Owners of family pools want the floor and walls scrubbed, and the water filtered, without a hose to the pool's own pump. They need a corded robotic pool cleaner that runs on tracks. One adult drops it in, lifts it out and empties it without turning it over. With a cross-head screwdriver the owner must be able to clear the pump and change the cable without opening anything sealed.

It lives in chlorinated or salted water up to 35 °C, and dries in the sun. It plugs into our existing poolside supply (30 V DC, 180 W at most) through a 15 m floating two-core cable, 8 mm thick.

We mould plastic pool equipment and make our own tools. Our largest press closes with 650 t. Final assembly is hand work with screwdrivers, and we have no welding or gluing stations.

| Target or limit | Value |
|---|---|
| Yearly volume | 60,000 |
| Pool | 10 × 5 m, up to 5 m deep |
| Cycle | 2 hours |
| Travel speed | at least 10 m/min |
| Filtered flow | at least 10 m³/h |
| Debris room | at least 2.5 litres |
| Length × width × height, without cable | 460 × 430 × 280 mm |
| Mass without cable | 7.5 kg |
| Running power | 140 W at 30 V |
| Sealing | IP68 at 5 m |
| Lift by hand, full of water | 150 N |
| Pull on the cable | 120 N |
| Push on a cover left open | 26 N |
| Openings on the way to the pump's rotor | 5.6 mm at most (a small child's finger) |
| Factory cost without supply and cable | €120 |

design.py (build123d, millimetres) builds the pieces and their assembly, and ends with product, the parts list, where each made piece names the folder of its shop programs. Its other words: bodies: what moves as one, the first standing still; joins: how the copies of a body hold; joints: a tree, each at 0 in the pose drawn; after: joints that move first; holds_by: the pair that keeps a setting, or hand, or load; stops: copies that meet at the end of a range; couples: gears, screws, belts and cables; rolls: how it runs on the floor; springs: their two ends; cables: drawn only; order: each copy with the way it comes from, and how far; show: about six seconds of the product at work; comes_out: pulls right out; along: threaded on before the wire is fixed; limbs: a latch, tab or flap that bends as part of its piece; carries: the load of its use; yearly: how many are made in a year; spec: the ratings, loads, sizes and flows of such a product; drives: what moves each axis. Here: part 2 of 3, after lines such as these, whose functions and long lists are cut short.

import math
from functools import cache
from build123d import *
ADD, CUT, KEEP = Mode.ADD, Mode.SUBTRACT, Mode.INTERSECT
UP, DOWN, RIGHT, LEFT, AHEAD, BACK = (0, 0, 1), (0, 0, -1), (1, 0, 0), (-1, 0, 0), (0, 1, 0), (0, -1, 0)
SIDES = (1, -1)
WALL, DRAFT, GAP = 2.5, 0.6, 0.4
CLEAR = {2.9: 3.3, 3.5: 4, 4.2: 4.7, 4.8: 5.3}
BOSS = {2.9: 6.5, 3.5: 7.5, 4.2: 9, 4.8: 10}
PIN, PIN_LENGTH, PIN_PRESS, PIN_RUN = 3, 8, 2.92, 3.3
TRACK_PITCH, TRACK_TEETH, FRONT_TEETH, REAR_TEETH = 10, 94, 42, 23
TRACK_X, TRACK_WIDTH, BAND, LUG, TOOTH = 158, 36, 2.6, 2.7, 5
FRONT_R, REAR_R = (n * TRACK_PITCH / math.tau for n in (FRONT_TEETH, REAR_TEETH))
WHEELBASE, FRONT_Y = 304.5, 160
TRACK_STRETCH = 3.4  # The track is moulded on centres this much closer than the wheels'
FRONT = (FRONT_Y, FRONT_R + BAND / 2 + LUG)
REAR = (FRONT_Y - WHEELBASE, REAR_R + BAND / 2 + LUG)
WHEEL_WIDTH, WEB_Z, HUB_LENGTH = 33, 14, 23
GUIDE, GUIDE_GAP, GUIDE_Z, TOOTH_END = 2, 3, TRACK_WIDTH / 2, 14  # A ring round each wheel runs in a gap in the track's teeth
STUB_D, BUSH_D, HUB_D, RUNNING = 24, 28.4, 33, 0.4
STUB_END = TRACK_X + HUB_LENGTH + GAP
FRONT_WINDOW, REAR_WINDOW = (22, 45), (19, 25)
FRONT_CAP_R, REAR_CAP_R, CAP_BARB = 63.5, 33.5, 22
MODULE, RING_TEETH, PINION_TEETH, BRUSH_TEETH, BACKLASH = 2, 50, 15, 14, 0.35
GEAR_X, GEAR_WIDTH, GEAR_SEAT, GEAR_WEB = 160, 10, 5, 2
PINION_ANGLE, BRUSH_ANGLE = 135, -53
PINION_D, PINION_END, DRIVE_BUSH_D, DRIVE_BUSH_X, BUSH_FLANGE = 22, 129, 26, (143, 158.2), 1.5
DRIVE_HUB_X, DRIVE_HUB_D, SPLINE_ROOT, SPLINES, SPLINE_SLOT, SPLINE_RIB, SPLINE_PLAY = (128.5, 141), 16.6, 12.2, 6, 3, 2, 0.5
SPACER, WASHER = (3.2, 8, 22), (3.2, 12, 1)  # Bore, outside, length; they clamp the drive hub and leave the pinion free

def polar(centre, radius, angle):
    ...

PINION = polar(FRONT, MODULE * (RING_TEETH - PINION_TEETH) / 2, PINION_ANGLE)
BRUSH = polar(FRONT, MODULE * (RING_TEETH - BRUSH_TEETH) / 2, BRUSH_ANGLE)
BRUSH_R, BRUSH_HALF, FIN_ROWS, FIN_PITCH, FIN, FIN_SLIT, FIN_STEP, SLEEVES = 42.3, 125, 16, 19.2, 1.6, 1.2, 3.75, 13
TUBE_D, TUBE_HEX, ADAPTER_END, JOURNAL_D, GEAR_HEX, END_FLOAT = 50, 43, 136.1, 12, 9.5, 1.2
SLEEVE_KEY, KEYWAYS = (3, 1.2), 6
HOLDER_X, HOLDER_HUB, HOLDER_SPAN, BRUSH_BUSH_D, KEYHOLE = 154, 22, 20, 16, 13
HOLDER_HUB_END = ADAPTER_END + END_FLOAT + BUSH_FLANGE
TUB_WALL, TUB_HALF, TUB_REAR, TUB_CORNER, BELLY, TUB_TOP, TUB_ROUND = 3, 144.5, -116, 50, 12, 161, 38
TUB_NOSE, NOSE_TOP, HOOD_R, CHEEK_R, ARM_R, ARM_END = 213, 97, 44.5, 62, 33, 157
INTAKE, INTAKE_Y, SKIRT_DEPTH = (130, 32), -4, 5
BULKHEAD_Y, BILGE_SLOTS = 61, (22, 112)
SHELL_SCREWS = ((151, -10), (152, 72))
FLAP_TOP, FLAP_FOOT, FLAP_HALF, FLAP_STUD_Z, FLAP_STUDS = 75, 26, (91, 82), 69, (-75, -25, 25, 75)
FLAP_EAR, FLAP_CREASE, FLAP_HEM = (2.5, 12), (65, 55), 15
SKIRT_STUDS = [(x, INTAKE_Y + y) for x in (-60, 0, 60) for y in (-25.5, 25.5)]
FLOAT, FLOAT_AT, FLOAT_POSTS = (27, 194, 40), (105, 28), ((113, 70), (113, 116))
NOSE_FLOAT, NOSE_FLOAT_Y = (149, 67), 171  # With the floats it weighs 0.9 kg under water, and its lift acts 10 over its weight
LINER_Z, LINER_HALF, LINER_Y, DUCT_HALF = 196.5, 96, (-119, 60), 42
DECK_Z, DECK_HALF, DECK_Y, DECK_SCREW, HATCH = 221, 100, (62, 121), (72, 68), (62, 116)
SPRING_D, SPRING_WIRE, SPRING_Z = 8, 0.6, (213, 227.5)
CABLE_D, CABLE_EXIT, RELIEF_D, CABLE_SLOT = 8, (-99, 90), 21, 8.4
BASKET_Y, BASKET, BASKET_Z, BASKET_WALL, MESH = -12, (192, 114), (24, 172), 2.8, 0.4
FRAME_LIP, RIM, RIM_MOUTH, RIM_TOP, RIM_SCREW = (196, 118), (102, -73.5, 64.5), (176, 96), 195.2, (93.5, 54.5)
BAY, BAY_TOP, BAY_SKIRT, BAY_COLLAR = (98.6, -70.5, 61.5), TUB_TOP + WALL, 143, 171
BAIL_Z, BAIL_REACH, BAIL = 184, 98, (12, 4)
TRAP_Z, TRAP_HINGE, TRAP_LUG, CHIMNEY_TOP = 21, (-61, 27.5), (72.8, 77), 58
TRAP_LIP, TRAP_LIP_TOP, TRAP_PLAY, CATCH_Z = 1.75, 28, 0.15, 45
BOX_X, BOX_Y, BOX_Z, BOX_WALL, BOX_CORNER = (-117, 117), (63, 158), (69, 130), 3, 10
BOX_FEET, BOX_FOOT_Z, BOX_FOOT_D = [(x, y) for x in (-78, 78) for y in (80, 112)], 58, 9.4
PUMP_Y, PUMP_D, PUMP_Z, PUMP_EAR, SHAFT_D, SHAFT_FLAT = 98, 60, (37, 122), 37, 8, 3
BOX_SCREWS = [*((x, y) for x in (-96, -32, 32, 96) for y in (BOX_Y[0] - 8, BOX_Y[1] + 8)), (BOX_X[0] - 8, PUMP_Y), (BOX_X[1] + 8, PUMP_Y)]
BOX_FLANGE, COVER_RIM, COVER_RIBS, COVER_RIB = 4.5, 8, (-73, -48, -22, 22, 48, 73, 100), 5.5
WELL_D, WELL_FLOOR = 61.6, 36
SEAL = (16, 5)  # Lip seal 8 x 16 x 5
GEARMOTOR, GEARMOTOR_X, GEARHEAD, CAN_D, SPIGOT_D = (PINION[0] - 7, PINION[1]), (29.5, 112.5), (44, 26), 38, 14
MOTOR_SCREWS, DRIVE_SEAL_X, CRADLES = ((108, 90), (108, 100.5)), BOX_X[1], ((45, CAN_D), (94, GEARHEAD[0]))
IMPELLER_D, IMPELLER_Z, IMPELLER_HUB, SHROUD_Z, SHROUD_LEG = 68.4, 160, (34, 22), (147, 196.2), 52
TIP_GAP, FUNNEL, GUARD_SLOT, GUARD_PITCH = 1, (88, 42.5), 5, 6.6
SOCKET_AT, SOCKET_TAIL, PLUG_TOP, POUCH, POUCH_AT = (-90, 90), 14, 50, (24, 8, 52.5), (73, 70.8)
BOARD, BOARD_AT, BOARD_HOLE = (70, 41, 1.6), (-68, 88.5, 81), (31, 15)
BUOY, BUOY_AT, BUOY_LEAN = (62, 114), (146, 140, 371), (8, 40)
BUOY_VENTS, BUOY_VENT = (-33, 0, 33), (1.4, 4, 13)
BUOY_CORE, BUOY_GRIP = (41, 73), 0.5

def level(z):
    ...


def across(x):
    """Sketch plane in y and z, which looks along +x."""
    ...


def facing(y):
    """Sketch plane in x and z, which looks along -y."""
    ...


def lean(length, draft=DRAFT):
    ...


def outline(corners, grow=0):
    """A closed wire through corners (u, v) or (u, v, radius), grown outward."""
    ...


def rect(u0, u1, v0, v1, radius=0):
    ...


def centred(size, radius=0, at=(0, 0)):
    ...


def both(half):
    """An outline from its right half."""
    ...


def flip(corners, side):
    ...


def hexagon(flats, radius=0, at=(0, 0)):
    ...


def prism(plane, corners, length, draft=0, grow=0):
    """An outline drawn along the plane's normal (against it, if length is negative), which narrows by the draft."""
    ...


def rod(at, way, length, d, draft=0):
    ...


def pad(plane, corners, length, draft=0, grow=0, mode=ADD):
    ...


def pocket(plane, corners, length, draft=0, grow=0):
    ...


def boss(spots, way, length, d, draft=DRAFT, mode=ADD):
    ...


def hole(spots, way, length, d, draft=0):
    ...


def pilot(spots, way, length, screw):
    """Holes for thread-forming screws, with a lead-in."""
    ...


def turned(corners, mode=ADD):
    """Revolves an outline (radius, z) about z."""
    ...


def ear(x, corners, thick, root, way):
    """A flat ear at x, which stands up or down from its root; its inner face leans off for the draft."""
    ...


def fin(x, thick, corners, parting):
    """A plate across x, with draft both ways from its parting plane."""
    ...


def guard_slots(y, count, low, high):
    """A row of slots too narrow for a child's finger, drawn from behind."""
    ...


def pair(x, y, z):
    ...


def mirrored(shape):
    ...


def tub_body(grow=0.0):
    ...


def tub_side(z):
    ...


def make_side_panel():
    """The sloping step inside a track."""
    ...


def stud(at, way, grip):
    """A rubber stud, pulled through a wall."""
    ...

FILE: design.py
def make_drain_flap():
    (wide, narrow), (ear_wide, ear_deep), (ends, middle) = FLAP_HALF, FLAP_EAR, FLAP_CREASE
    with BuildPart() as flap:
        add(tub_body(2.2) - tub_body(0.02))
        pad(facing(TUB_REAR - 10), both([(narrow, FLAP_FOOT, 3), (wide - 2 - ear_wide, FLAP_TOP - ear_deep - 1), (wide - 1.5, FLAP_TOP - ear_deep, 1), (wide, FLAP_TOP, 4)]), -45, mode=KEEP)
        # A thick head that ends in a crescent, and a hem of ribs under an arch
        pad(facing(TUB_REAR - 2), both([(45, middle, 300), (wide - 4, ends, 2), (wide - 2.5, FLAP_TOP - 1, 3)]), 2.4, 20)
        hem = tub_body(3) - tub_body(1.5)
        add([prism(facing(TUB_REAR - 10), rect(x - 0.9, x + 0.9, FLAP_FOOT, FLAP_FOOT + FLAP_HEM * (1 - (x / narrow) ** 4)), -30) & hem for x in range(-75, 76, 5)])
        add([stud((x, TUB_REAR - lean(FLAP_STUD_Z - BELLY) - 0.05, FLAP_STUD_Z), AHEAD, TUB_WALL + 0.1) for x in FLAP_STUDS])
    return flap.part


def make_intake_skirt():
    size = (INTAKE[0] + 40, INTAKE[1] + 34)
    with BuildPart() as skirt:
        pad(level(BELLY), centred(size, 6, (0, INTAKE_Y)), -SKIRT_DEPTH, 2)
        pocket(level(BELLY - 2), centred(size, 6, (0, INTAKE_Y)), -7, -2, -1.8)
        pocket(level(BELLY), centred(INTAKE, 3, (0, INTAKE_Y)), -3, grow=1)
        add([prism(level(BELLY - 3), centred((1.5, 80), at=(20 * k + 10, INTAKE_Y)), -6) for k in range(-4, 4)], mode=CUT)
        add([stud((x, y, BELLY), UP, TUB_WALL) for x, y in SKIRT_STUDS])
    return skirt.part


def make_float():
    width, length, high = FLOAT
    with BuildPart() as block:
        pad(facing(length / 2), [(0, 0), (width, 0), (width - 1, 18, 8), (width - 11, high, 2), (0.7, high, 2)], length)
        pad(level(0), centred((100, length)), high, 1, mode=KEEP)
    return block.part


def make_nose_float():
    """Stands on the hood between the fascia's towers, and the hand recess keeps it down."""
    half, high = NOSE_FLOAT[0] / 2, NOSE_FLOAT[1]
    slope = lean(high, 1)
    with BuildPart() as block:
        loft([Face(level(z) * outline(both([(half - inset, inset, 3), (half - inset, end, 3), (25, middle, 120)]))) for z, inset, end, middle in ((0, 0, 30, 39.5), (high, slope, 20, 31))], ruled=True)
    return block.part


# ---------------------------------------------------------------- tracks, wheels and gears

SPAN = WHEELBASE - TRACK_STRETCH
RISE = 2 * math.atan((FRONT_R - REAR_R) / SPAN)
REAR_WRAP = REAR_R * (math.pi - RISE)
MOULDED_PITCH = (2 * SPAN + REAR_WRAP + FRONT_R * (math.pi + RISE)) / TRACK_TEETH


def on_track(s):
    """The pitch line's point and outward normal, s behind the foot of its front bend."""
    front, rear = Vector(*FRONT) - Vector(TRACK_STRETCH / 2, 0), Vector(*REAR) + Vector(TRACK_STRETCH / 2, 0)
    turn = min(max(s - SPAN, 0), REAR_WRAP) / REAR_R + max(s - 2 * SPAN - REAR_WRAP, 0) / FRONT_R
    out = Vector(-math.sin(turn), -math.cos(turn))
    if s < SPAN:
        return front + Vector(-s, -FRONT_R), out
    if s < 2 * SPAN + REAR_WRAP:
        return rear + out * REAR_R + Vector(out.Y, -out.X) * max(s - SPAN - REAR_WRAP, 0), out
    return front + out * FRONT_R, out


def track_loop(grow):
    a, b, c, d, e, f = (p + out * grow for p, out in map(on_track, (0, SPAN, SPAN + REAR_WRAP / 2, SPAN + REAR_WRAP, 2 * SPAN + REAR_WRAP, 2 * SPAN + REAR_WRAP + 100)))
    return Wire([Edge.make_line(a, b), Edge.make_three_point_arc(b, c, d), Edge.make_line(d, e), Edge.make_three_point_arc(e, f, a)])


def track_band(x, width, inner, outer):
    return Solid.extrude(across(x) * Face(track_loop(outer), [track_loop(inner)]), (width, 0, 0))


def track_rib(s, shape):
    p, out = on_track(s)
    return [(*tuple(p + Vector(out.Y, -out.X) * c[0] + out * c[1])[:2], *c[2:]) for c in both(shape)]


def make_track():
    """Moulded 6.8 short and stretched on, which takes up the bushings' play and leaves about 15 N in each run; the wheels' guide rings run in the gap between its teeth."""
    # It is drawn and moulded in its running outline, unstretched, and so lies 1.7 in each wheel
    half = BAND / 2
    with BuildPart() as track:
        add(track_band(-TRACK_WIDTH / 2, TRACK_WIDTH, -half, half))
        add([track_band(x, 2.5, 0, half + 0.9) for x in (-TRACK_WIDTH / 2, TRACK_WIDTH / 2 - 2.5)])
        add([prism(across(x), track_rib(k * MOULDED_PITCH - TRACK_STRETCH / 4, [(2.3, -0.5), (1.2, -half - TOOTH)]), TOOTH_END - GUIDE_GAP / 2) for k in range(TRACK_TEETH) for x in (-TOOTH_END, GUIDE_GAP / 2)])
        add([prism(across(-TRACK_WIDTH / 2), track_rib((2 * k + 1) * MOULDED_PITCH - TRACK_STRETCH / 4, [(2.9, 0.5), (1.4, half + LUG, 1)]), TRACK_WIDTH) for k in range(TRACK_TEETH // 2)])
    return track.part


def gear_outline(teeth, root, tip, thicker):
    """Involute teeth at 20 degrees, the first on +x."""
    pitch = MODULE * teeth / 2
    base = pitch * math.cos(math.radians(20))
    involute = lambda r: math.sqrt(max((r / base) ** 2 - 1, 0)) - math.acos(min(base / r, 1))
    half = lambda r: math.degrees((math.pi * MODULE / 2 + thicker) / (2 * pitch) + involute(pitch) - involute(r))
    low, edges = max(base, root), []
    for k in range(teeth):
        at = lambda r, way, step=0: polar((0, 0), r, (k + step) * 360 / teeth + way * half(r))
        flank = lambda way: [at(r, way) for r in (low, (low + tip) / 2, tip)]
        edges += [Edge.make_three_point_arc(*flank(-1)), Edge.make_line(at(tip, -1), at(tip, 1)), Edge.make_three_point_arc(*flank(1)[::-1])]
        floor = [at(low, 1), *([at(root, 1), at(root, -1, 1)] if root < low else []), at(low, -1, 1)]
        edges += [Edge.make_line(a, b) for a, b in zip(floor, floor[1:])]
    return Wire(edges)


def gear(teeth, root, tip, thicker, z0, z1, closing):
    """Teeth from z0 to z1, whose flanks lean by closing."""
    return Solid.make_loft([level(z0) * gear_outline(teeth, root, tip, thicker), level(z1) * gear_outline(teeth, root - closing, tip - closing, thicker - 2.5 * closing)], ruled=True)


def rim_bore(pitch_r):
    return pitch_r - BAND / 2 - TOOTH - 0.3 - WALL


def wheel(pitch_r, teeth, window):
    """A toothed rim with a guide ring and a bead for the cap, a web with four windows, and a hub."""
    tip, bore = pitch_r - BAND / 2, rim_bore(pitch_r)
    root, slope = bore + WALL, lean(WHEEL_WIDTH - WEB_Z, 1)
    rim = [polar((0, 0), r, (k + 0.5) * 360 / teeth + math.degrees(w / r)) for k in range(teeth) for r, w in ((root, -2.2), (tip, -1.7), (tip, 1.7), (root, 2.2))]
    hub, bush = HUB_D / 2, BUSH_D / 2
    with BuildPart() as body:
        pad(level(GUIDE_Z), rim, WHEEL_WIDTH - GUIDE_Z, DRAFT)
        pad(level(GUIDE_Z), rim, -GUIDE_Z, DRAFT)
        boss([(0, 0, GUIDE_Z - GUIDE / 2)], UP, GUIDE, 2 * tip + 0.1, 0)
        turned([(hub - 0.25, 0), (hub, WEB_Z), (bore - 0.25, WEB_Z), (bore, 0)], CUT)
        turned([(0, HUB_LENGTH), (hub - 0.15, HUB_LENGTH), (hub, WEB_Z + WALL), (bore - slope, WEB_Z + WALL), (bore - 0.05, WHEEL_WIDTH - 3), (bore - 0.55, WHEEL_WIDTH - 2.95),
                (bore - 0.4, WHEEL_WIDTH - 1.6), (bore + 0.2, WHEEL_WIDTH), (0, WHEEL_WIDTH)], CUT)
        turned([(0, 0), (bush + 0.5, 0), (bush, 0.5), (bush - lean(HUB_LENGTH, 0.7), HUB_LENGTH), (0, HUB_LENGTH)], CUT)
        near, far = window
        add([(Rot(0, 0, 90 * k) * prism(level(WEB_Z), [(5, 5), (70, 14), (14, 70)], WALL) & rod((0, 0, WEB_Z), UP, WALL, 2 * far)) - rod((0, 0, WEB_Z), UP, WALL, 2 * near) for k in range(4)], mode=CUT)
        add([Rot(0, 0, 90 * k) * prism(level(WEB_Z + 1), rect(hub - 1, bore + 0.5, -0.9, 0.9), HUB_LENGTH - WEB_Z - 2, DRAFT) for k in range(4)])
    return body.part


def make_front_wheel():
    pitch, face = MODULE * RING_TEETH / 2, GEAR_X - TRACK_X
    with BuildPart() as front:
        add(wheel(FRONT_R, FRONT_TEETH, FRONT_WINDOW))
        ring = rod((0, 0, WEB_Z + 1), DOWN, WEB_Z + 1 - face, 2 * pitch + 9.6, 1)
        add(ring - gear(RING_TEETH, pitch - 0.65 * MODULE, pitch + 1.25 * MODULE, BACKLASH / 2 + 0.25, face, WEB_Z + 1, 0.125))
    return front.part


def make_rear_wheel():
    return wheel(REAR_R, REAR_TEETH, REAR_WINDOW)


def wheel_cap(radius, pitch_r, rings):
    """A disc with a raised edge, a skirt with two barbs that snap into the rim, and two pry slots."""
    r = rim_bore(pitch_r)
    with BuildPart() as cap:
        turned([(r - 1, -5.6), (r - 0.7, -5.6), (r - 0.1, -3.8), (r - 0.1, -3.1), (r - 1, -3.05)])
        pad(level(0), centred((CAP_BARB, 200)), -6, mode=KEEP)
        turned([(0, 0), (r - 2.15, 0), (r - 2, -5.6), (r - 0.7, -5.6), (r - 0.55, 0), (radius, 0.1), (radius - 0.05, 3, 1.4), (radius - 4, 3), (radius - 4.8, 2.2), (0, 2.2)])
        for ring in rings:
            turned([(ring - 0.9, 2.3), (ring - 0.4, 1.6), (ring + 0.4, 1.6), (ring + 0.9, 2.3)], CUT)
        add([Rot(0, 0, turn) * prism(level(0), centred((5, 9), at=(radius, 0)), 1.2) for turn in (35, 215)], mode=CUT)
    return cap.part


def make_front_cap():
    return wheel_cap(FRONT_CAP_R, FRONT_R, (2,))


def make_rear_cap():
    return wheel_cap(REAR_CAP_R, REAR_R, (8, 21))


def make_wheel_bushing():
    length, r = STUB_END - TRACK_X + 1.5, (BUSH_D - RUNNING) / 2
    taper = lean(length, 0.7)
    with BuildPart() as bushing:
        turned([(STUB_D / 2 + 0.18, 0), (HUB_D / 2, 0), (HUB_D / 2, 1.3), (r, 1.3), (r - taper, length - 0.5), (r - taper - 0.5, length), (STUB_D / 2 + 0.18 - taper, length)])
        pocket(level(0), centred((2.2, BUSH_D - 0.6)), 1.3)
    return bushing.part


def make_retaining_disc():
    with BuildPart() as disc:
        turned([(CLEAR[4.8] / 2, 0), (7.5, 0), (7.6, -3), (STUB_D / 2 - 2.8, -3), (STUB_D / 2 - 2.4, 0), (HUB_D / 2, 0), (HUB_D / 2, WALL, 1), (CLEAR[4.8] / 2, WALL)])
    return disc.part


def small_gear(teeth, web):
    """Teeth on a rim, and a web at that height."""
    pitch = MODULE * teeth / 2
    rim = pitch - 1.25 * MODULE - 2.2
    with BuildPart() as body:
        add(gear(teeth, pitch - 1.25 * MODULE, pitch + 0.95 * MODULE, -BACKLASH / 2, 0, GEAR_WIDTH, 0.11))
        hole([(0, 0, web + GEAR_WEB)], UP, GEAR_WIDTH, 2 * rim, -1)
        if web:
            hole([(0, 0, web)], DOWN, web, 2 * rim, -1)
    return body.part


def flatted(z, length, play=0.0):
    """A motor shaft's end, with two flats."""
    return rod((0, 0, z), UP, length, SHAFT_D + 2 * play) & prism(level(z), centred((2 * (SHAFT_FLAT + play), 20)), length)


def splines(z, length, root, wide, draft=0):
    return [Rot(0, 0, 360 * k / SPLINES) * prism(level(z), rect(root / 2, PINION_D, -wide / 2, wide / 2), length, draft) for k in range(SPLINES)]


def make_pinion():
    """Its hollow journal runs in a bushing in the chassis, which takes the teeth's force; ribs inside take the torque from the drive hub, with play all round."""
    length, bore = GEAR_X - PINION_END, DRIVE_HUB_D + 2 * SPLINE_PLAY + 0.3
    with BuildPart() as pinion:
        add(small_gear(PINION_TEETH, 0))
        boss([(0, 0, 0)], DOWN, length, PINION_D)
        add(rod((0, 0, -length), UP, length, bore, DRAFT) - splines(-length, length, SPLINE_ROOT + 2 * SPLINE_PLAY + 0.3, SPLINE_RIB - 0.2, -DRAFT), mode=CUT)
        # Beyond the hub the ribs stand further in, so that the pinion floats between the hub and its washer
        step = DRIVE_HUB_X[1] + SPLINE_PLAY - GEAR_X
        add([rib & rod((0, 0, step), UP, 1 - step, bore + 1) for rib in splines(step, 1 - step, SPACER[1] + 2, SPLINE_RIB - 0.2 + 2 * lean(length + step), -DRAFT)])
        hole([(0, 0, -length)], UP, 3, bore + 1, 45)
        hole([(0, 0, 0)], UP, GEAR_WEB, SPACER[1] + 1.4)
    return pinion.part


def make_drive_hub():
    """Steel on the shaft's flats, so that no plastic bears on them."""
    length = DRIVE_HUB_X[1] - DRIVE_HUB_X[0]
    with BuildPart() as hub:
        boss([(0, 0, 0)], UP, length, DRIVE_HUB_D, 0)
        add([*splines(0, length, SPLINE_ROOT, SPLINE_SLOT), flatted(0, length, 0.03)], mode=CUT)
    return hub.part


def make_drive_bushing():
    """z runs inward from under its flange."""
    length, r = DRIVE_BUSH_X[1] - DRIVE_BUSH_X[0], DRIVE_BUSH_D / 2 - 0.1
    bore, taper = (PINION_D + 0.25) / 2 - lean(GEAR_X - DRIVE_BUSH_X[1]), lean(length)
    with BuildPart() as bushing:
        turned([(bore + 0.5, -BUSH_FLANGE), (DRIVE_BUSH_D / 2 + 1.5, -BUSH_FLANGE), (DRIVE_BUSH_D / 2 + 1.5, 0), (r, 0), (r - taper, length - 0.5), (r - taper - 0.5, length), (bore - taper, length), (bore + 0.01, -1)])
    return bushing.part


def make_brush_gear():
    with BuildPart() as body:
        add(small_gear(BRUSH_TEETH, GEAR_SEAT))
        boss([(0, 0, GEAR_SEAT + 1)], DOWN, GEAR_SEAT + 3, 14.6, 1)
        pocket(level(-2), hexagon(GEAR_HEX + 0.1), GEAR_SEAT + 2, DRAFT)
        hole([(0, 0, GEAR_SEAT)], UP, GEAR_WEB, CLEAR[3.5])
    return body.part


# ---------------------------------------------------------------- brush

def sleeve_keys(count, length, play=0.0):
    wide, deep = SLEEVE_KEY
    return [Rot(0, 0, 360 * k / count) * prism(level(-length / 2), centred((wide - play, 2 * deep - play), at=(0, TUBE_D / 2)), length) for k in range(count)]


def make_brush_sleeve():
    """One ring of fins. Its bore is 2% under the tube, and two keys drive it. Each fin is bent a little as it passes the floor."""
    # The sleeve is parted at the fins' slits, so that each ring draws straight out of its mould
    r, half = TUBE_D / 2, FIN_PITCH / 2
    section = [(r + 1, -FIN * 0.7), (BRUSH_R, -FIN * 0.4), (BRUSH_R, FIN * 0.4), (r + 1, FIN * 0.7)]
    with BuildPart() as sleeve:
        turned(rect(r - 0.5, r + 2, -half, half))
        add(sleeve_keys(2, FIN_PITCH, 0.2))
        add([Rot(0, 0, FIN_STEP / 2 + row * 360 / FIN_ROWS) * prism(level(FIN_SLIT / 2 - half), section, FIN_PITCH - FIN_SLIT) for row in range(FIN_ROWS)])
        for s in SIDES:
            hole([(0, 0, s * half)], (0, 0, -s), 3, TUBE_D + 0.8, 30)
    return sleeve.part


def make_brush_tube():
    with BuildPart() as tube:
        boss([(0, 0, -BRUSH_HALF)], UP, 2 * BRUSH_HALF, TUBE_D, 0)
        pocket(level(-BRUSH_HALF), hexagon(TUBE_HEX, 14), 2 * BRUSH_HALF)
        add(sleeve_keys(KEYWAYS, 2 * BRUSH_HALF), mode=CUT)
    return tube.part


def make_brush_adapter():
    """A hexagonal plug for the tube, a collar that keeps the sleeve on, a journal, and a hexagon for the gear; z is the distance from the robot's middle."""
    end = GEAR_X + GEAR_SEAT
    with BuildPart() as adapter:
        pad(level(BRUSH_HALF), hexagon(TUBE_HEX, 14), -18, DRAFT, -0.05)
        boss([(0, 0, BRUSH_HALF)], UP, WALL, TUBE_D + 3, 1)
        pad(level(BRUSH_HALF + WALL), hexagon(TUBE_HEX, 14), ADAPTER_END - BRUSH_HALF - WALL, 1)
        boss([(0, 0, ADAPTER_END)], UP, GEAR_X - 2.2 - ADAPTER_END, JOURNAL_D, 0.7)
        pad(level(GEAR_X - 2.2), hexagon(GEAR_HEX), GEAR_SEAT + 2.2, DRAFT)
        pocket(level(BRUSH_HALF - 18), hexagon(TUBE_HEX, 14), ADAPTER_END - WALL - BRUSH_HALF + 18, 0.8, -2)
        # The journal has a radius at its root, and runs on inside the plug, where six ribs hold it
        r, root = JOURNAL_D / 2, ADAPTER_END - WALL
        turned([(r - 1, ADAPTER_END - 1), (r + 0.8, ADAPTER_END - 1), (r + 0.8, ADAPTER_END), (r - 0.02, ADAPTER_END, 0.8), (r - 0.02, ADAPTER_END + 1.5), (r - 1, ADAPTER_END + 1.5)])
        boss([(0, 0, root + 1)], DOWN, 16, JOURNAL_D)
        add([Rot(0, 0, 60 * k) * prism(level(root + 1), centred((1.7, TUBE_HEX - 2.5)), -15, DRAFT) for k in range(3)])
        hole([(0, 0, root - 15)], UP, 35, JOURNAL_D - 4.6, 0.7)
        pilot([(0, 0, end)], DOWN, 14, 3.5)
    return adapter.part


def make_brush_holder():
    depth, half, reach = HOLDER_X - HOLDER_HUB_END, KEYHOLE / 2, CHEEK_R - math.dist(FRONT, BRUSH) - 0.3
    tongue, low = rect(-half, half, -reach, 0, 0.8), TUB_HALF - 2.5 - HOLDER_X
    with BuildPart() as holder:
        pad(level(0), [(HOLDER_SPAN + 5, -4, 3), (HOLDER_SPAN + 5, 4, 3), (0, 14, 12), (-HOLDER_SPAN - 5, 4, 3), (-HOLDER_SPAN - 5, -4, 3), (0, -14, 12)], WALL)
        # A hollow tongue fills the cheek's keyhole, and keeps grit from the gears
        pad(level(0), tongue, WALL)
        add(prism(level(0), tongue, low, DRAFT) - prism(level(0), tongue, low, -DRAFT, -2))
        boss([(0, 0, 0)], DOWN, depth, HOLDER_HUB + 0.15, 0.7)
        hole([(0, 0, -depth)], UP, depth + WALL, BRUSH_BUSH_D, 0.7)
        hole([(0, 0, -depth)], UP, 0.5, BRUSH_BUSH_D + 1, 45)
        hole([(s * HOLDER_SPAN, 0, 0) for s in SIDES], UP, WALL, CLEAR[3.5])
    return holder.part


def make_brush_bushing():
    r, bore, taper = BRUSH_BUSH_D / 2 - 0.12, (JOURNAL_D + RUNNING) / 2, lean(16, 0.7)
    with BuildPart() as bushing:
        turned([(bore + 0.8, -BUSH_FLANGE), (HOLDER_HUB / 2 - 1, -BUSH_FLANGE), (HOLDER_HUB / 2 - 1, 0), (r, 0), (r - taper, 15.5), (r - taper - 0.5, 16), (bore - taper - 0.02, 16), (bore, 0.8 - BUSH_FLANGE)])
    return bushing.part


# ---------------------------------------------------------------- basket

def basket_wall(z, half):
    return half - lean(BASKET_Z[1] - z)

def mesh_planes():
    """The inner faces of the long and of the short walls, at half height."""
    z, planes = sum(BASKET_Z) / 2, []
    for out, half in ((AHEAD, BASKET[1] / 2), (BACK, BASKET[1] / 2), (RIGHT, BASKET[0] / 2), (LEFT, BASKET[0] / 2)):
        out = Vector(out)
        planes.append(Plane(out * (basket_wall(z, half) - BASKET_WALL) + Vector(0, 0, z), Vector(UP).cross(out), out - Vector(UP) * lean(1)))
    return planes


MESH_SIZES = [(BASKET[0] - 26, BASKET_Z[1] - BASKET_Z[0] - 12), (BASKET[1] - 26, BASKET_Z[1] - BASKET_Z[0] - 12)]


def basket_windows():
    """A star of ribs in the long walls, and a cross in the short ones."""
    low, high, mid = BASKET_Z[0] + 10, BASKET_Z[1] - 10, sum(BASKET_Z) / 2
    long, short = MESH_SIZES[0][0] / 2 - 3, MESH_SIZES[1][0] / 2 - 3
    star = [(long, mid), (long, high), (0, high), (-long, high), (-long, mid), (-long, low), (0, low), (long, low)]
    catch = prism(facing(80), rect(-14, 14, 0, 58, 3), 160)
    tabs = [rod((x, -80, high), AHEAD, 160, 18) for x in (-45, 45)]
    cuts = [prism(facing(s * (BASKET[1] / 2 - 7)), [(0, mid, 1), (*a, 1), (*b, 1)], -s * 9, grow=-1.6) - catch - tabs for s in SIDES for a, b in zip(star, star[1:] + star[:1])]
    return cuts + [prism(across(s * (BASKET[0] / 2 - 7)), rect(0, y, mid, z, 2), s * 9, grow=-1.6) for s in SIDES for y in (-short, short) for z in (low, high)]


def make_basket_frame():
    low, high = BASKET_Z
    y, z = TRAP_HINGE
    front = basket_wall(40, BASKET[1] / 2)
    with BuildPart() as frame:
        pad(level(high), centred(BASKET, 12), low - high, DRAFT)
        pad(level(high), centred(FRAME_LIP, 4), -WALL)
        corners = [(sx * RIM_SCREW[0], sy * RIM_SCREW[1]) for sx in SIDES for sy in SIDES]
        boss([(*at, high) for at in corners], DOWN, 10, BOSS[2.9], 0)
        pocket(level(high), centred(BASKET, 12), low - high, DRAFT, -BASKET_WALL)
        pilot([(*at, high) for at in corners], DOWN, 10, 2.9)
        add(basket_windows(), mode=CUT)
        for plane, size in zip(mesh_planes(), (MESH_SIZES[0],) * 2 + (MESH_SIZES[1],) * 2):
            pocket(plane.offset(-0.5), centred(size), MESH + 0.5)
        # Hinge lugs with a heel that stops the floor, and a barb whose sloping top draws the floor shut
        heel = z - (-y - basket_wall(low, BASKET[1] / 2) - TRAP_LIP) + 0.05
        for x in (TRAP_LUG[0], -TRAP_LUG[1]):
            pad(across(x), [(y + 7, TRAP_LIP_TOP + 0.5), (y + 3.5, TRAP_LIP_TOP + 0.5), (y + 3.5, heel, 3.5), (y - 8.5, heel), (y - 8.5, z + 3, 2), (y - 2, z + 6.5, 3), (y + 7, z + 7.5)], TRAP_LUG[1] - TRAP_LUG[0])
        hole([(-90, y, z)], RIGHT, 180, PIN_RUN)
        pad(across(-5), [(front - 1, 38), (front + 0.3, 38), (front + 1.6, 43), (front + 1.6, CATCH_Z - 0.33), (front - 1, CATCH_Z + 0.32)], 10)
    return frame.part


def make_long_mesh():
    with BuildPart() as mesh:
        pad(level(0), centred(MESH_SIZES[0]), MESH)
    return mesh.part


def make_short_mesh():
    with BuildPart() as mesh:
        pad(level(0), centred(MESH_SIZES[1]), MESH)
    return mesh.part


def make_basket_rim():
    """Its flange laps the bay deck's collar, and the lip of the lid's liner dips into its mouth; neither bears, so the basket stands on its floor."""
    z = BASKET_Z[1]
    with BuildPart() as rim:
        pad(level(z), rect(-RIM[0], *RIM, 5), WALL, 1)
        pad(level(z + 1), centred(RIM_MOUTH, 4), RIM_TOP - z - 1, DRAFT, 2.4)
        pocket(level(z), centred(RIM_MOUTH, 4), RIM_TOP - z, -DRAFT, -0.2)
        hole([(sx * RIM_SCREW[0], sy * RIM_SCREW[1], z) for sx in SIDES for sy in SIDES], UP, WALL, CLEAR[2.9])
        hole([(0, -60, BAIL_Z)], AHEAD, 120, PIN_RUN)
        # Lips that dip into the collar, behind and ahead of the frame
        bay = rect(-BAY[0], BAY[0], *BAY[1:], 4)
        add(prism(level(z), bay, -3.5, 1, -0.5) - prism(level(z), bay, -3.5, -1, -2.1) - prism(level(z), centred((2 * RIM[0], FRAME_LIP[1] + 0.6)), -3.5, -1))
        # Rests for the folded bail
        for side in SIDES:
            pad(level(z + 1), centred((8, 2), at=(side * (RIM_MOUTH[0] / 2 + 5.5), 0)), BAIL_Z - BAIL[0] / 2 - z - 1, DRAFT)
    return rim.part


def make_bail():
    deep, thick = BAIL
    inner = RIM_MOUTH[1] / 2 + 3
    hoop = [(-20, -inner), (BAIL_REACH - thick, -inner, 6), (BAIL_REACH - thick, inner, 6), (-20, inner)]
    with BuildPart() as bail:
        pad(level(BAIL_Z - deep / 2), hoop, deep, DRAFT, thick)
        pocket(level(BAIL_Z - deep / 2), hoop, deep, -DRAFT)
        pad(facing(70), [(-deep / 2, BAIL_Z - deep / 2, deep / 2), (120, BAIL_Z - deep / 2), (120, BAIL_Z + deep / 2), (-deep / 2, BAIL_Z + deep / 2, deep / 2)], 140, mode=KEEP)
        hole([(0, -70, BAIL_Z)], AHEAD, 140, PIN_PRESS)
    return bail.part


CHIMNEY = rect(-INTAKE[0] / 2 - 1, INTAKE[0] / 2 + 1, INTAKE_Y - BASKET_Y - INTAKE[1] / 2 - 1, INTAKE_Y - BASKET_Y + INTAKE[1] / 2 + 1, 2)
INLET_STUDS = [(x, CHIMNEY[2][1] - 4) for x in (-45, 0, 45)]


def make_basket_floor():
    """A tray: the frame's foot stands on it, inside its lip."""
    y, z = TRAP_HINGE
    top, front, foot = BASKET_Z[0], basket_wall(CATCH_Z, BASKET[1] / 2) + 0.3, -lean(BASKET_Z[1] - BASKET_Z[0])
    with BuildPart() as floor:
        pad(level(TRAP_Z), centred(BASKET, 12), TRAP_LIP_TOP - TRAP_Z, DRAFT, foot + TRAP_LIP)
        pocket(level(top), centred(BASKET, 12), TRAP_LIP_TOP - top, -1.5, foot + TRAP_PLAY)
        # The raised inlet, with a ledge for its flap
        pad(level(top - 1), CHIMNEY, CHIMNEY_TOP - top + 1, 1, 2.4)
        pocket(level(TRAP_Z), CHIMNEY, CHIMNEY_TOP - 2 - TRAP_Z, 1)
        pocket(level(CHIMNEY_TOP), rect(CHIMNEY[0][0] + 1.5, CHIMNEY[1][0] - 1.5, CHIMNEY[0][1] + 1.5, CHIMNEY[2][1] - 8.5, 2), -3)
        hole([(*at, CHIMNEY_TOP) for at in INLET_STUDS], DOWN, 3, 5)
        lug = [(y + 8, TRAP_Z), (y - 4, TRAP_Z, 3), (y - 4, z + 4, 3.9), (y + 4, z + 4, 3.9), (y + 4, top), (y + 8, top)]
        add([ear(side * (TRAP_LUG[1] + GAP), lug, 4, TRAP_Z, 1) for side in SIDES])
        hole([(-90, y, z)], RIGHT, 180, PIN_PRESS)
        # The catch
        pad(level(TRAP_Z), rect(-11, 11, front - 3, front + 1.8), top - TRAP_Z)
        pad(across(-11), [(front - 0.2, top), (front + 1.8, top), (front + 1.5, 50), (front + 3.4, 55), (front + 2.1, 55.5), (front + 0.1, 50.5)], 22)
        pocket(facing(front - 1), rect(-5.5, 5.5, 37, CATCH_Z), -4)
    return floor.part


def make_inlet_flap():
    with BuildPart() as flap:
        pad(level(CHIMNEY_TOP), CHIMNEY, 1.5, grow=2)
        add([stud((*at, CHIMNEY_TOP), DOWN, 2) for at in INLET_STUDS])
    return flap.part


# ---------------------------------------------------------------- motor unit

BOX_PLAN = rect(*BOX_X, *BOX_Y, BOX_CORNER)
BOX_SEAL = rect(BOX_X[0] - 1, BOX_X[1] + 1, BOX_Y[0] - 1, BOX_Y[1] + 1, BOX_CORNER + 1)
COVER_TOP = BOX_Z[1] + BOX_WALL
BOARD_HOLES = [(sx * BOARD_HOLE[0], sy * BOARD_HOLE[1]) for sx in SIDES for sy in SIDES]
MOTOR_SEAT, MOTOR_PILOT = GEARMOTOR[1] - WALL / 2, 12


def box_body(wall=0.0):
    """The dry box, rounded under the gearmotors, with a well for the pump motor."""
    # The can lies close in the well, bedded in heat-sink paste, and the pool cools its wall: 0.9 W/K, so 19 W warm it by 21 K
    low, high = BOX_Z
    side = [(0, 150), (0, low), (BOX_Y[1] + 0.5, low, 32), (BOX_Y[1] + 0.5, 150)]
    box = prism(level(high + wall), BOX_PLAN, -70, DRAFT, -wall) & prism(across(-135), side, 270, grow=-wall)
    return box + rod((0, PUMP_Y, low + 5), DOWN, low + 5 - WELL_FLOOR + BOX_WALL - wall, WELL_D + 2 * (BOX_WALL - wall), DRAFT)


def box_flange(z, thick):
    pad(level(z), rect(*BOX_X, *BOX_Y, 5), thick, grow=4.8)
    for x, y in BOX_SCREWS:
        inward = Vector(math.copysign(1, -x), 0) if y == PUMP_Y else Vector(0, math.copysign(1, PUMP_Y - y))
        pad(Plane(Vector(x, y, z) + inward * 3.75, inward, UP), centred((16, BOSS[3.5] + 1), 4.2), thick)


def drive_bore():
    """One core pin makes the seat of the two lip seals and the bore for the gearmotor's spigot, so that the shaft runs true in them."""
    end = DRIVE_SEAL_X + 2 * SEAL[1] + 0.3
    return (rod((end, *PINION), LEFT, end - DRIVE_SEAL_X, SEAL[0] + 0.13, DRAFT) + rod((end, *PINION), LEFT, 0.6, SEAL[0] + 1.2, 45)
            + rod((DRIVE_SEAL_X, *PINION), LEFT, DRIVE_SEAL_X - GEARMOTOR_X[1], SPIGOT_D + 0.26, DRAFT))


def seat_hollows(grow=0.0):
    """The gearmotors' bosses are cored from outside, up to a floor of the wall's thickness."""
    return [rod(at, UP, MOTOR_SEAT - MOTOR_PILOT - BOX_WALL - BOX_Z[0] + grow, 3.6 + 2 * grow, 1) for x, y in MOTOR_SCREWS for at in pair(x, y, BOX_Z[0])]


def make_motor_box():
    low, high = BOX_Z
    with BuildPart() as box:
        add(box_body())
        box_flange(high - BOX_FLANGE, BOX_FLANGE)
        boss([(*at, high - 1) for at in BOX_SCREWS], DOWN, 12, BOSS[3.5])
        boss([(*at, low + 1) for at in BOX_FEET], DOWN, low + 1 - BOX_FOOT_Z, BOX_FOOT_D)
        add(mirrored(rod((DRIVE_SEAL_X - 2, *PINION), RIGHT, 2 * SEAL[1] + 2.3, SEAL[0] + 6, 1)))
        add(box_body(BOX_WALL), mode=CUT)
        add(prism(level(high), BOX_SEAL, -2.3, grow=2) - prism(level(high), BOX_SEAL, -2.3, grow=-2), mode=CUT)
        pilot([(*at, high) for at in BOX_SCREWS], DOWN, 14, 3.5)
        pilot([(*at, BOX_FOOT_Z) for at in BOX_FEET], UP, low - BOX_FOOT_Z, 4.2)
        # Each gearmotor lies in two cradles, and its foot is screwed to blind bosses: no screw passes the wall
        add(mirrored(drive_bore()), mode=CUT)
        for x, d in CRADLES:
            cradle = prism(level(GEARMOTOR[1] - 8), rect(x - 0.8, x + 0.8, GEARMOTOR[0] - 16, BOX_Y[1] + 5), -20, -DRAFT) & box_body(1)
            add(mirrored(cradle - rod((x - 5, *GEARMOTOR), RIGHT, 10, d + 0.2)))
        seats = [at for x, y in MOTOR_SCREWS for at in pair(x, y, MOTOR_SEAT)]
        boss(seats, DOWN, MOTOR_SEAT - low - 1.5, BOSS[3.5], -DRAFT)
        add([web for x, y in MOTOR_SCREWS for web in mirrored(prism(level(MOTOR_SEAT - 1), rect(x + 2.5, BOX_X[1] - 2, y - 0.8, y + 0.8), low + 2.5 - MOTOR_SEAT, -DRAFT))])
        pilot(seats, DOWN, MOTOR_PILOT, 3.5)
        add(seat_hollows(), mode=CUT)
        # Pocket for the desiccant
        x, y = POUCH_AT
        u, v = POUCH[0] / 2 + 0.5, POUCH[1] / 2 + 0.5
        hook = [(u, -v - 1.5), (u + 1.3, -v - 1.5), (u + 1.3, v + 1.3), (u - 6, v + 1.3), (u - 6, v), (u, v)]
        add([prism(level(low + 32), [(x + s * a, y + b) for a, b in hook], -30, -0.5) for s in SIDES])
        x, y, z = BOARD_AT
        boss([(x + u, y + v, z) for u, v in BOARD_HOLES], DOWN, z - low - 1.5, BOSS[2.9], -DRAFT)
        pilot([(x + u, y + v, z) for u, v in BOARD_HOLES], DOWN, z - low - BOX_WALL - 0.2, 2.9)
    return box.part


def funnel_guard():
    """A grid on the cover's rear rim keeps fingers out of the funnel when the basket is out: its wall and its slots"""
    y, top = BOX_Y[0], TUB_TOP - 0.3
    return prism(level(COVER_TOP), rect(4.5 - FUNNEL[0], FUNNEL[0] - 4.5, y - 3.2, y), top - COVER_TOP, DRAFT), guard_slots(y - 3.3, 25, COVER_TOP + COVER_RIM + 0.5, top - 2)


def make_box_cover():
    high = BOX_Z[1]
    with BuildPart() as cover:
        box_flange(high, BOX_WALL)
        add(prism(level(high), BOX_PLAN, -3, 2, -BOX_WALL - 0.3) - prism(level(high), BOX_PLAN, -3, -2, -BOX_WALL - 2.3))
        # Ribs against the water's pressure, one of which keeps the desiccant down, and a rim that keeps the O-ring squeezed between the screws
        add([prism(level(high), centred((2, BOX_Y[1] - BOX_Y[0] - 8), at=(x, sum(BOX_Y) / 2)), -COVER_RIB, 1) for x in COVER_RIBS])
        add(prism(level(COVER_TOP), rect(*BOX_X, *BOX_Y, 1.5), COVER_RIM, 1, 2) - prism(level(COVER_TOP), rect(*BOX_X, *BOX_Y, 1.5), COVER_RIM, -1))
        wall, slots = funnel_guard()
        add(wall - slots)
        # Tower for the two lip seals
        stack = PUMP_Z[1] + 4 + 2 * SEAL[1]
        boss([(0, PUMP_Y, high + 1)], DOWN, high + 1 - PUMP_Z[1] - 0.5, SEAL[0] + 6, 1)
        boss([(0, PUMP_Y, high + 1)], UP, stack + WALL - high - 1, SEAL[0] + 6, 1)
        hole([(0, PUMP_Y, PUMP_Z[1])], UP, stack - PUMP_Z[1], SEAL[0] + 0.05, 0.7)
        hole([(0, PUMP_Y, PUMP_Z[1] + 0.5)], UP, 0.6, SEAL[0] + 1.2, 45)
        hole([(0, PUMP_Y, stack)], UP, WALL, SHAFT_D + 1.5)
        # Blind bosses for the pump motor and the shroud
        boss(pair(PUMP_EAR, PUMP_Y, high + 1), DOWN, high + 1 - PUMP_Z[1], BOSS[4.2])
        boss(pair(PUMP_EAR, PUMP_Y, high + 1), UP, 5, BOSS[4.2])
        pilot(pair(PUMP_EAR, PUMP_Y, PUMP_Z[1]), UP, 11.5, 4.2)
        boss(pair(SHROUD_LEG, PUMP_Y, SHROUD_Z[0]), DOWN, SHROUD_Z[0] - COVER_TOP + 1, BOSS[3.5], -DRAFT)
        pilot(pair(SHROUD_LEG, PUMP_Y, SHROUD_Z[0]), DOWN, SHROUD_Z[0] - COVER_TOP, 3.5)
        hole([(*at, high) for at in BOX_SCREWS], UP, BOX_WALL, CLEAR[3.5])
        hole([(*SOCKET_AT, high)], UP, BOX_WALL, 16.2)
        hole([(*SOCKET_AT, COVER_TOP)], DOWN, 1.15, 20)
    return cover.part


BLADE_SWEEP, BLADE_FOOT, BLADE = 90, 5.5, (0.8, 1.4, 1.6, 1.6, 1.6, 1.3, 1)  # Its thickness runs from the leading to the trailing edge
INLET_PITCH, HUB_PITCH, TIP_PITCH = 27, 72, 56  # Along the leading edge, and at both ends of the trailing edge


def blade_rise(turn, radius):
    """A blade meets the water at the water's own angle and steepens evenly from there, most at the hub."""
    outlet = HUB_PITCH + (TIP_PITCH - HUB_PITCH) * (2 * radius - IMPELLER_HUB[0]) / (IMPELLER_D - IMPELLER_HUB[0])
    return BLADE_FOOT + turn / 360 * (INLET_PITCH + (outlet - INLET_PITCH) * turn / BLADE_SWEEP / 2)


def blade(start, end, heights, outer):
    """A left-handed band from the hub's wall outward; each section reaches from low to high over the blade's middle line."""
    inner, sections = IMPELLER_HUB[0] / 2 - 2, []
    for k, (low, high) in enumerate(heights):
        turn = start + (end - start) * k / (len(heights) - 1)
        corners = [(r, blade_rise(turn, r) + z) for r, z in ((inner, low), (outer, low), (outer, high), (inner, high))]
        sections.append(Rot(0, 0, -turn) * (Plane.XZ * outline(corners)))
    return Solid.make_loft(sections)


def under_blades():
    end = BLADE_SWEEP + 5
    return [Rot(0, 0, 120 * k) * blade(end - 120, end, [(-30, 0)] * len(BLADE), 100) for k in range(3)]


def make_impeller():
    d, top = IMPELLER_HUB
    with BuildPart() as impeller:
        add([Rot(0, 0, 120 * k) * blade(0, BLADE_SWEEP, [(-t / 2, t / 2) for t in BLADE], IMPELLER_D / 2) for k in range(3)])
        # The hub tapers away from the blades, up and down, and is cored from below round the shaft's boss
        add([rod((0, 0, 0), UP, top, d, 0.8) - under_blades(), *(rod((0, 0, top), DOWN, top, d, 0.8) & part for part in under_blades())])
        turned([(SHAFT_D / 2 + 2.4, 0), (SHAFT_D / 2 + 2.7, top - WALL, 1), (d / 2 - 2.5, top - WALL, 1), (d / 2 - 2.2, 0)], CUT)
        add(flatted(12, 7, 0.05), mode=CUT)
        hole([(0, 0, 0)], UP, 12, SHAFT_D + 0.95, 2)
        hole([(0, 0, 19)], UP, 3, 3.3)
    return impeller.part


def make_shroud():
    """The tube round the impeller, on two legs, with the floor and the cheeks of the duct."""
    low, high = SHROUD_Z
    r, rear, front = IMPELLER_D / 2 + TIP_GAP, DECK_Y[0], 136.2
    with BuildPart() as shroud:
        pad(level(high), both([(DUCT_HALF + 6, rear - 7, 3), (SHROUD_LEG + 10, PUMP_Y - 12, 8), (SHROUD_LEG + 10, PUMP_Y + 12, 8), (DUCT_HALF + 4, front, 1.5)]), -WALL)
        boss([(0, PUMP_Y, high - 1)], DOWN, high - 1 - BAY_TOP, 2 * r + 5.4)
        hole([(0, PUMP_Y, BAY_TOP)], UP, high - BAY_TOP, 2 * r, -DRAFT)
        under = DECK_Z - WALL - GAP
        cheek = [(rear, high - 1), (rear + 0.3, DECK_Z - GAP), (HATCH[1] - 0.7, DECK_Z - GAP), (HATCH[1] - 0.5, under), (121.6, under), (128, 210), (133.4, 201.5), (front - 0.3, high), (front - 0.3, high - 1)]
        for side in SIDES:
            add(prism(across(side * DUCT_HALF), cheek, side * 3) & prism(level(high - 1), flip(rect(DUCT_HALF + 0.2, DUCT_HALF + 2.8, 0, 200), side), 35, DRAFT))
        boss(pair(SHROUD_LEG, PUMP_Y, low), UP, high - low - 1, 12.4, -1)
        hole(pair(SHROUD_LEG, PUMP_Y, low + WALL), UP, high - low, 8.2, -1)
        hole(pair(SHROUD_LEG, PUMP_Y, low), UP, WALL, CLEAR[3.5])
    return shroud.part


BAY_HOLE = rect(-BAY[0], BAY[0], BASKET_Y + BAY[1], BASKET_Y + BAY[2], 4)


def funnel():
    """Walls that stand on the motor box, and lead from the filter bay to the impeller; beside them a wall meets the bulkhead."""
    (mouth, r), y, rim = FUNNEL, BULKHEAD_Y, COVER_TOP + COVER_RIM
    plan = both([(mouth + 20, y - 9), (r, PUMP_Y - 15, 10), (r, PUMP_Y + r, r - 0.5)])
    side = tub_side(TUB_TOP) - TUB_WALL - 0.2
    walls = prism(level(TUB_TOP), plan, COVER_TOP - TUB_TOP, DRAFT, 2.2) - prism(level(TUB_TOP), plan, COVER_TOP - TUB_TOP, -DRAFT)
    walls = (walls & prism(level(0), rect(-200, 200, y + 0.4, 200), 200)) + mirrored(prism(level(TUB_TOP), rect(mouth, side, y - 0.1, y + 2.1), BOX_Z[1] - BOX_FLANGE - TUB_TOP, DRAFT))
    left, right = BOX_X
    box = [(left - 3.7, 100), (right + 3.7, 100), (right + 3.6, COVER_TOP), (right + 2.3, COVER_TOP), (right + 2.2, rim), (left - 2.2, rim), (left - 2.3, COVER_TOP), (left - 3.6, COVER_TOP)]
    return walls - prism(facing(BOX_Y[0] + 0.3), box, 20)


def make_bay_deck():
    """Shuts the filter bay round the basket, so that the pump draws through the mesh and not through the body's seams"""
    (x, y), half, r = SHELL_SCREWS[0], tub_side(TUB_TOP), IMPELLER_D / 2 + TIP_GAP
    shelf, rear, front = FLOAT_AT[0] + FLOAT[0] + 2.2, TUB_REAR + TUB_HALF - half, FLOAT_AT[1] + FLOAT[1] / 2 + 2.2
    with BuildPart() as deck:
        pad(level(TUB_TOP), both([(half, rear, TUB_CORNER), (half, y - 9), (x + 4.5, y - 6, 4), (x + 4.5, y + 6, 4), (half, y + 9), (half, BULKHEAD_Y - 5), (shelf, BULKHEAD_Y - 5),
                                  (shelf, front, 2), (62, front), (30, PUMP_Y + FUNNEL[1] + 4, 20)]), WALL)
        add(funnel())
        # Steps under the fascia's edge, and fences for the floats
        for side in SIDES:
            pad(level(TUB_TOP), flip(rect(shelf - 4, half - TUB_WALL - 0.3, BULKHEAD_Y - 8, BULKHEAD_Y + 0.5), side), -2)
            fence = flip(centred(FLOAT[:2], at=(FLOAT_AT[0] + FLOAT[0] / 2, FLOAT_AT[1])), side)
            add(prism(level(BAY_TOP), fence, 6, 1, 1.9) - prism(level(BAY_TOP), fence, 6, -1, 0.2))
        # Collar for the basket's flange, stiffened below on three sides, with ribs that guide the basket
        pad(level(BAY_TOP), BAY_HOLE, BAY_COLLAR - BAY_TOP, 1, 2.4)
        add(prism(level(TUB_TOP), BAY_HOLE, BAY_SKIRT - TUB_TOP, DRAFT, 2.4) & prism(level(100), rect(-200, 200, -200, BASKET_Y + BAY[2] - 6), 100))
        pocket(level(TUB_TOP + 1), BAY_HOLE, 12, -1)
        pocket(level(TUB_TOP + 1), BAY_HOLE, -22, -DRAFT)
        for edge, depth in ((BAY[1], 12), (BAY[2], 0)):
            way = math.copysign(1, edge)
            wall, root = BASKET_Y + way * (BASKET[1] / 2 + 0.6), BASKET_Y + edge + way
            add(mirrored(fin(44, 2, [(root, TUB_TOP - depth), (wall, TUB_TOP), (wall, TUB_TOP + 2), (root, BAY_COLLAR - 3)], level(TUB_TOP + 1))))
        # The impeller's bell mouth
        hole([(0, PUMP_Y, BAY_TOP)], DOWN, WALL, 2 * r + 0.8, -35)
        hole(pair(SHROUD_LEG, PUMP_Y, TUB_TOP), UP, WALL, 13.6)
        hole(pair(x, y, TUB_TOP), UP, WALL, CLEAR[3.5])
        pocket(level(TUB_TOP), rect(SOCKET_AT[0] - 12.8, SOCKET_AT[0] + 14, SOCKET_AT[1] - 14, 200, 5), WALL)
    return deck.part


def make_control_board():
    with BuildPart() as board:
        pad(level(0), centred(BOARD[:2], 2), BOARD[2])
        hole([(*at, 0) for at in BOARD_HOLES], UP, BOARD[2], 3.2)
    return board.part


def buoy_body(wall=0.0):
    r, half = BUOY[0] / 2 - wall, BUOY[1] / 2 + 0.5 - wall
    return Solid.revolve(Face(Wire([Edge.make_ellipse(half, r, Plane.YX, 0, 180), Edge.make_line((0, -half), (0, half))])).rotate(Axis.Y, 90), 360, Axis.Y)


BUOY_HOOKS, HOOK_SLOT, CATCH_SLOT, BUOY_RIB, BUOY_PEG = (-16, 16), (25.5, 27), (-35, -25.6), 40, (13, 2.4)


def buoy_slots(y):
    return [prism(level(3), rect(*HOOK_SLOT, y - 2.5, y + 2.5), -35, -0.8), prism(level(-2.9), rect(*CATCH_SLOT, y - 2.9, y + 2.9), -30, -0.8)]


def buoy_vents():
    """Slits beside the seam, by which the shells flood and drain."""
    wide, near, far = BUOY_VENT
    inner = lambda y: math.sqrt((BUOY[0] / 2) ** 2 * (1 - (2 * y / BUOY[1]) ** 2) - far ** 2)
    return [slit for y in BUOY_VENTS for slit in mirrored(prism(level(-near), rect(inner(y), BUOY[0], y - wide / 2, y + wide / 2), -30, -0.8))]


def make_cable_float_half():
    """Two hooks and two pegs on one side, and their slots and sockets on the other, so that two of these snap together round the cable."""
    with BuildPart() as half:
        add(buoy_body() - buoy_body(WALL))
        add([prism(level(0), centred((70, 1.5), at=(0, y)), -40, -0.8) & buoy_body(1) for y in (-BUOY_RIB, BUOY_RIB)])
        split(bisect_by=Plane.XY, keep=Keep.BOTTOM)
        hole([(0, -70, 0)], AHEAD, 140, CABLE_D - BUOY_GRIP)
        x, peg = BUOY_PEG
        for y in (-BUOY_RIB, BUOY_RIB):
            add([rod((u, y, 0), DOWN, 30, d, -DRAFT) & buoy_body(1) for u, d in ((x, peg + 0.6), (-x, peg + 2.6))])
            boss([(x, y, 0)], UP, 3, peg, 2)
            hole([(-x, y, 0)], DOWN, 7, peg + 0.1, 1)
        for y in BUOY_HOOKS:
            hook = prism(facing(y + 3), [(21.5, -26), (25.5, -26), (25.5, 3), (26.35, 3), (26.35, 3.6), (24.8, 6), (23.9, 6)], 6)
            add(hook & prism(level(6), centred((70, 4.4), at=(0, y)), -32, -DRAFT) & buoy_body(0.5))
            add(prism(level(0), rect(-28.5, CATCH_SLOT[1], y - 2.8, y + 2.8), -2.9) & buoy_body(1))
            add(buoy_slots(y), mode=CUT)
        add(buoy_vents(), mode=CUT)
    return half.part


def make_float_core():
    """The shells flood, so foam gives the lift. It is slit, to go over the cable"""
    d, length = BUOY_CORE
    with BuildPart() as core:
        turned(rect(CABLE_D / 2, d / 2, -length / 2, length / 2))
        pocket(level(-length / 2), [(0, -1), (d, -3), (d, 3), (0, 1)], length)
    return core.part


# ---------------------------------------------------------------- bought parts

def tapping_screw(d, length):
    with BuildPart() as screw:
        turned([(0, -length), (0.1 * d, -length), (d / 2, 0.8 * d - length), (d / 2, 0), (0.95 * d, 0), (0.95 * d, 0.45 * d), (0.62 * d, 0.8 * d), (0, 0.83 * d)])
        add([prism(level(0.85 * d), centred(size), -0.5 * d, 8) for size in ((d, 0.28 * d), (0.28 * d, d))], mode=CUT)
    return screw.part


def machine_screw(length):
    with BuildPart() as screw:
        turned([(0, -length), (1.15, -length), (1.5, 0.35 - length), (1.5, 0), (2.8, 0), (2.8, 1.1), (1.6, 2.4), (0, 2.4)])
        add([prism(level(2.5), centred(size), -1.6, 8) for size in ((3, 0.8), (0.8, 3))], mode=CUT)
    return screw.part


def ring(bore, outside, length):
    with BuildPart() as part:
        turned(rect(bore / 2, outside / 2, 0, length))
    return part.part


def make_pin():
    with BuildPart() as pin:
        turned([(0, 0), (PIN / 2 - 0.3, 0), (PIN / 2, 0.3), (PIN / 2, PIN_LENGTH - 0.3), (PIN / 2 - 0.3, PIN_LENGTH), (0, PIN_LENGTH)])
    return pin.part


def make_latch_spring():
    return ring(SPRING_D - 2 * SPRING_WIRE, SPRING_D, SPRING_Z[1] - SPRING_Z[0])


def make_lip_seal():
    # Its rubber jacket is 0.2 over the bore and its lip 0.6 under the shaft; drawn as fitted
    r, bore = SEAL[0] / 2, SHAFT_D / 2
    with BuildPart() as seal:
        turned([(bore + 0.6, 0), (r, 0), (r, SEAL[1]), (r - 1.2, SEAL[1]), (r - 1.2, 1.4), (bore + 1.5, 1.4), (bore + 1.3, SEAL[1] - 0.6), (bore, SEAL[1] - 0.6), (bore, 2.5)])
    return seal.part


def o_ring(bore, cord):
    with BuildPart() as part:
        Torus((bore + cord) / 2, cord / 2)
    return part.part


def make_box_seal():
    """An O-ring of 3 cord, stretched by 1% round the groove's inner wall."""
    path = outline(BOX_SEAL, -0.5)
    edge = path.edges().sort_by(SortBy.LENGTH)[-1]
    with BuildPart() as seal:
        with BuildSketch(Plane(edge @ 0, z_dir=edge % 0)):
            Circle(1.5)
        sweep(path=path)
    return seal.part


def make_cable_socket():
    """A potted two-pin bulkhead socket: M16 through the cover, M20 for the plug's nut."""
    with BuildPart() as socket:
        turned([(0, -10), (7.5, -10), (8, -9.5), (8, 0), (11, 0), (11, 1.5), (9, 1.5), (9, 12), (10, 12), (10, 19.5), (9.5, 20), (7.5, 20), (7, 19.5), (7, 10), (0, 10)])
        pad(level(1.5), hexagon(19), 4)
        boss(pair(2.5, 0, -10), DOWN, SOCKET_TAIL - 10, 2.4, 0)
    return socket.part


def make_motor_plug():
    """Moulded on the cable, with a nut that draws it onto its seal and takes the cable's pull."""
    r = CABLE_D / 2
    with BuildPart() as plug:
        turned([(0, 10.5), (6.4, 10.5), (6.9, 11), (6.9, 20), (10, 20), (10, 12), (12, 12), (12, 39, 2), (8, 39), (5.5, PLUG_TOP), (r, PLUG_TOP), (r, PLUG_TOP - 12), (0, PLUG_TOP - 12)])
        hole([(*polar((0, 0), 12.6, 45 * k), 22) for k in range(8)], UP, 18, 3)
    return plug.part


def make_socket_nut():
    with BuildPart() as nut:
        pad(level(0), hexagon(22), 5)
        hole([(0, 0, 0)], UP, 5, 16)
    return nut.part


def make_pump_motor():
    low, high = PUMP_Z
    with BuildPart() as motor:
        turned([(0, low), (PUMP_D / 2, low, 3), (PUMP_D / 2, high - WALL), (0, high - WALL)])
        pad(level(high), centred((2 * PUMP_EAR + 12, 22), 6), -WALL)
        boss([(0, 0, high)], UP, 4, SEAL[0] - 0.2, 0)
        hole([(0, 0, high + 4)], DOWN, 34, SHAFT_D + 0.1)
        hole(pair(PUMP_EAR, 0, high), DOWN, WALL, CLEAR[4.2])
    return motor.part


def motor_shaft(start, end, flat):
    """With two flats, and an M3 hole in its end."""
    with BuildPart() as shaft:
        boss([(0, 0, start)], UP, end - flat - start, SHAFT_D, 0)
        add(flatted(end - flat, flat) & rod((0, 0, end), DOWN, flat, SHAFT_D - 0.8, -45))
        hole([(0, 0, end)], DOWN, 10, 3)
    return shaft.part


def make_gearmotor():
    """Its foot lies in the plane of its shaft, so that one motor serves both sides; y and z are measured from the shaft."""
    (start, end), (d, length), y = GEARMOTOR_X, GEARHEAD, GEARMOTOR[0] - PINION[0]
    screws = [(u, v - PINION[0]) for u, v in MOTOR_SCREWS]
    with BuildPart() as motor:
        boss([(end, y, 0)], LEFT, length, d, 0)
        boss([(end - length, y, 0)], LEFT, end - length - start, CAN_D, 0)
        add(rod((end, 0, 0), RIGHT, DRIVE_SEAL_X - end, SPIGOT_D) & rod((DRIVE_SEAL_X, 0, 0), LEFT, 5, SPIGOT_D - 1, -45))
        pad(level(-WALL / 2), rect(screws[0][0] - 4.5, end, screws[0][1] - 4.5, y, 1), WALL)
        hole([(*at, -WALL / 2) for at in screws], UP, WALL, CLEAR[3.5])
        hole([(DRIVE_SEAL_X, 0, 0)], LEFT, 25, SHAFT_D + 0.1)
    return motor.part


def make_desiccant():
    with BuildPart() as pouch:
        Box(*POUCH, align=(Align.CENTER, Align.CENTER, Align.MIN))
        fillet(pouch.edges(), 3)
    return pouch.part


def make_plug():
    with BuildPart() as plug:
        turned([(CABLE_D / 2, 0), (6, 0), (9, 30), (11, 32), (11, 52), (16, 52), (16, 70, 2), (10, 70), (10, 78), (0, 78), (0, 20), (CABLE_D / 2, 20)])
    return plug.part


# ---------------------------------------------------------------- assembly

def pointing(at, way):
    return Location(Plane(at, z_dir=way))


def on_axle(side, x, centre, angle=90):
    """Local z points outward along an axle, and local x at an angle from +y toward +z."""
    return Location(Plane((side * x, *centre), x_dir=(0, *polar((0, 0), 1, angle)), z_dir=(side, 0, 0)))


def meshing(angle, teeth):
    """How a small gear stands, at an angle inside the front wheel's ring."""
    return angle - (angle - 90) * RING_TEETH / teeth


def sleeve_place(k):
    """From the middle outward each ring is turned over, or on by two keyways, which steps its fins round into a chevron."""
    side = 1 if k % 2 else -1
    return on_axle(side, side * k * FIN_PITCH, BRUSH, BRUSH_TURN + 720 / KEYWAYS * (abs(k) // 2))


PINION_TURN, BRUSH_TURN = meshing(PINION_ANGLE, PINION_TEETH), meshing(BRUSH_ANGLE, BRUSH_TEETH)
REAR_TURN = -90 - math.degrees((-WHEELBASE % TRACK_PITCH) / REAR_R)
AXLES = [(side, centre) for centre in (FRONT, REAR) for side in SIDES]
IN_BASKET = Pos(0, BASKET_Y, 0)
BUOY_WAY = Vector(DOWN).rotate(Axis.Y, -BUOY_LEAN[0]).rotate(Axis.X, BUOY_LEAN[1])
BUOY_SIDE = BUOY_WAY.cross(Vector(0.25, 1, 0)).normalized()
BRUSH_WAY = (0, *polar((0, 0), 1, BRUSH_ANGLE))
SHAFT_END, SPACER_END = DRIVE_HUB_X[1] - 0.5, DRIVE_HUB_X[1] + SPACER[2]

if __name__ == "__main__":
    screw_29, screw_35, screw_42, screw_48 = (tapping_screw(*size) for size in ((2.9, 9.5), (3.5, 13), (4.2, 13), (4.8, 19)))
    m3x10, m3x30, spacer, washer = machine_screw(10), machine_screw(30), ring(*SPACER), ring(*WASHER)
    track, front_wheel, rear_wheel, front_cap, rear_cap = make_track(), make_front_wheel(), make_rear_wheel(), make_front_cap(), make_rear_cap()
    wheel_bushing, retaining_disc, side_panel, foam = make_wheel_bushing(), make_retaining_disc(), make_side_panel(), make_float()
    brush_adapter, brush_sleeve, brush_holder, brush_bushing = make_brush_adapter(), make_brush_sleeve(), make_brush_holder(), make_brush_bushing()
    long_mesh, short_mesh, pin, spring, lip_seal, float_half = make_long_mesh(), make_short_mesh(), make_pin(), make_latch_spring(), make_lip_seal(), make_cable_float_half()
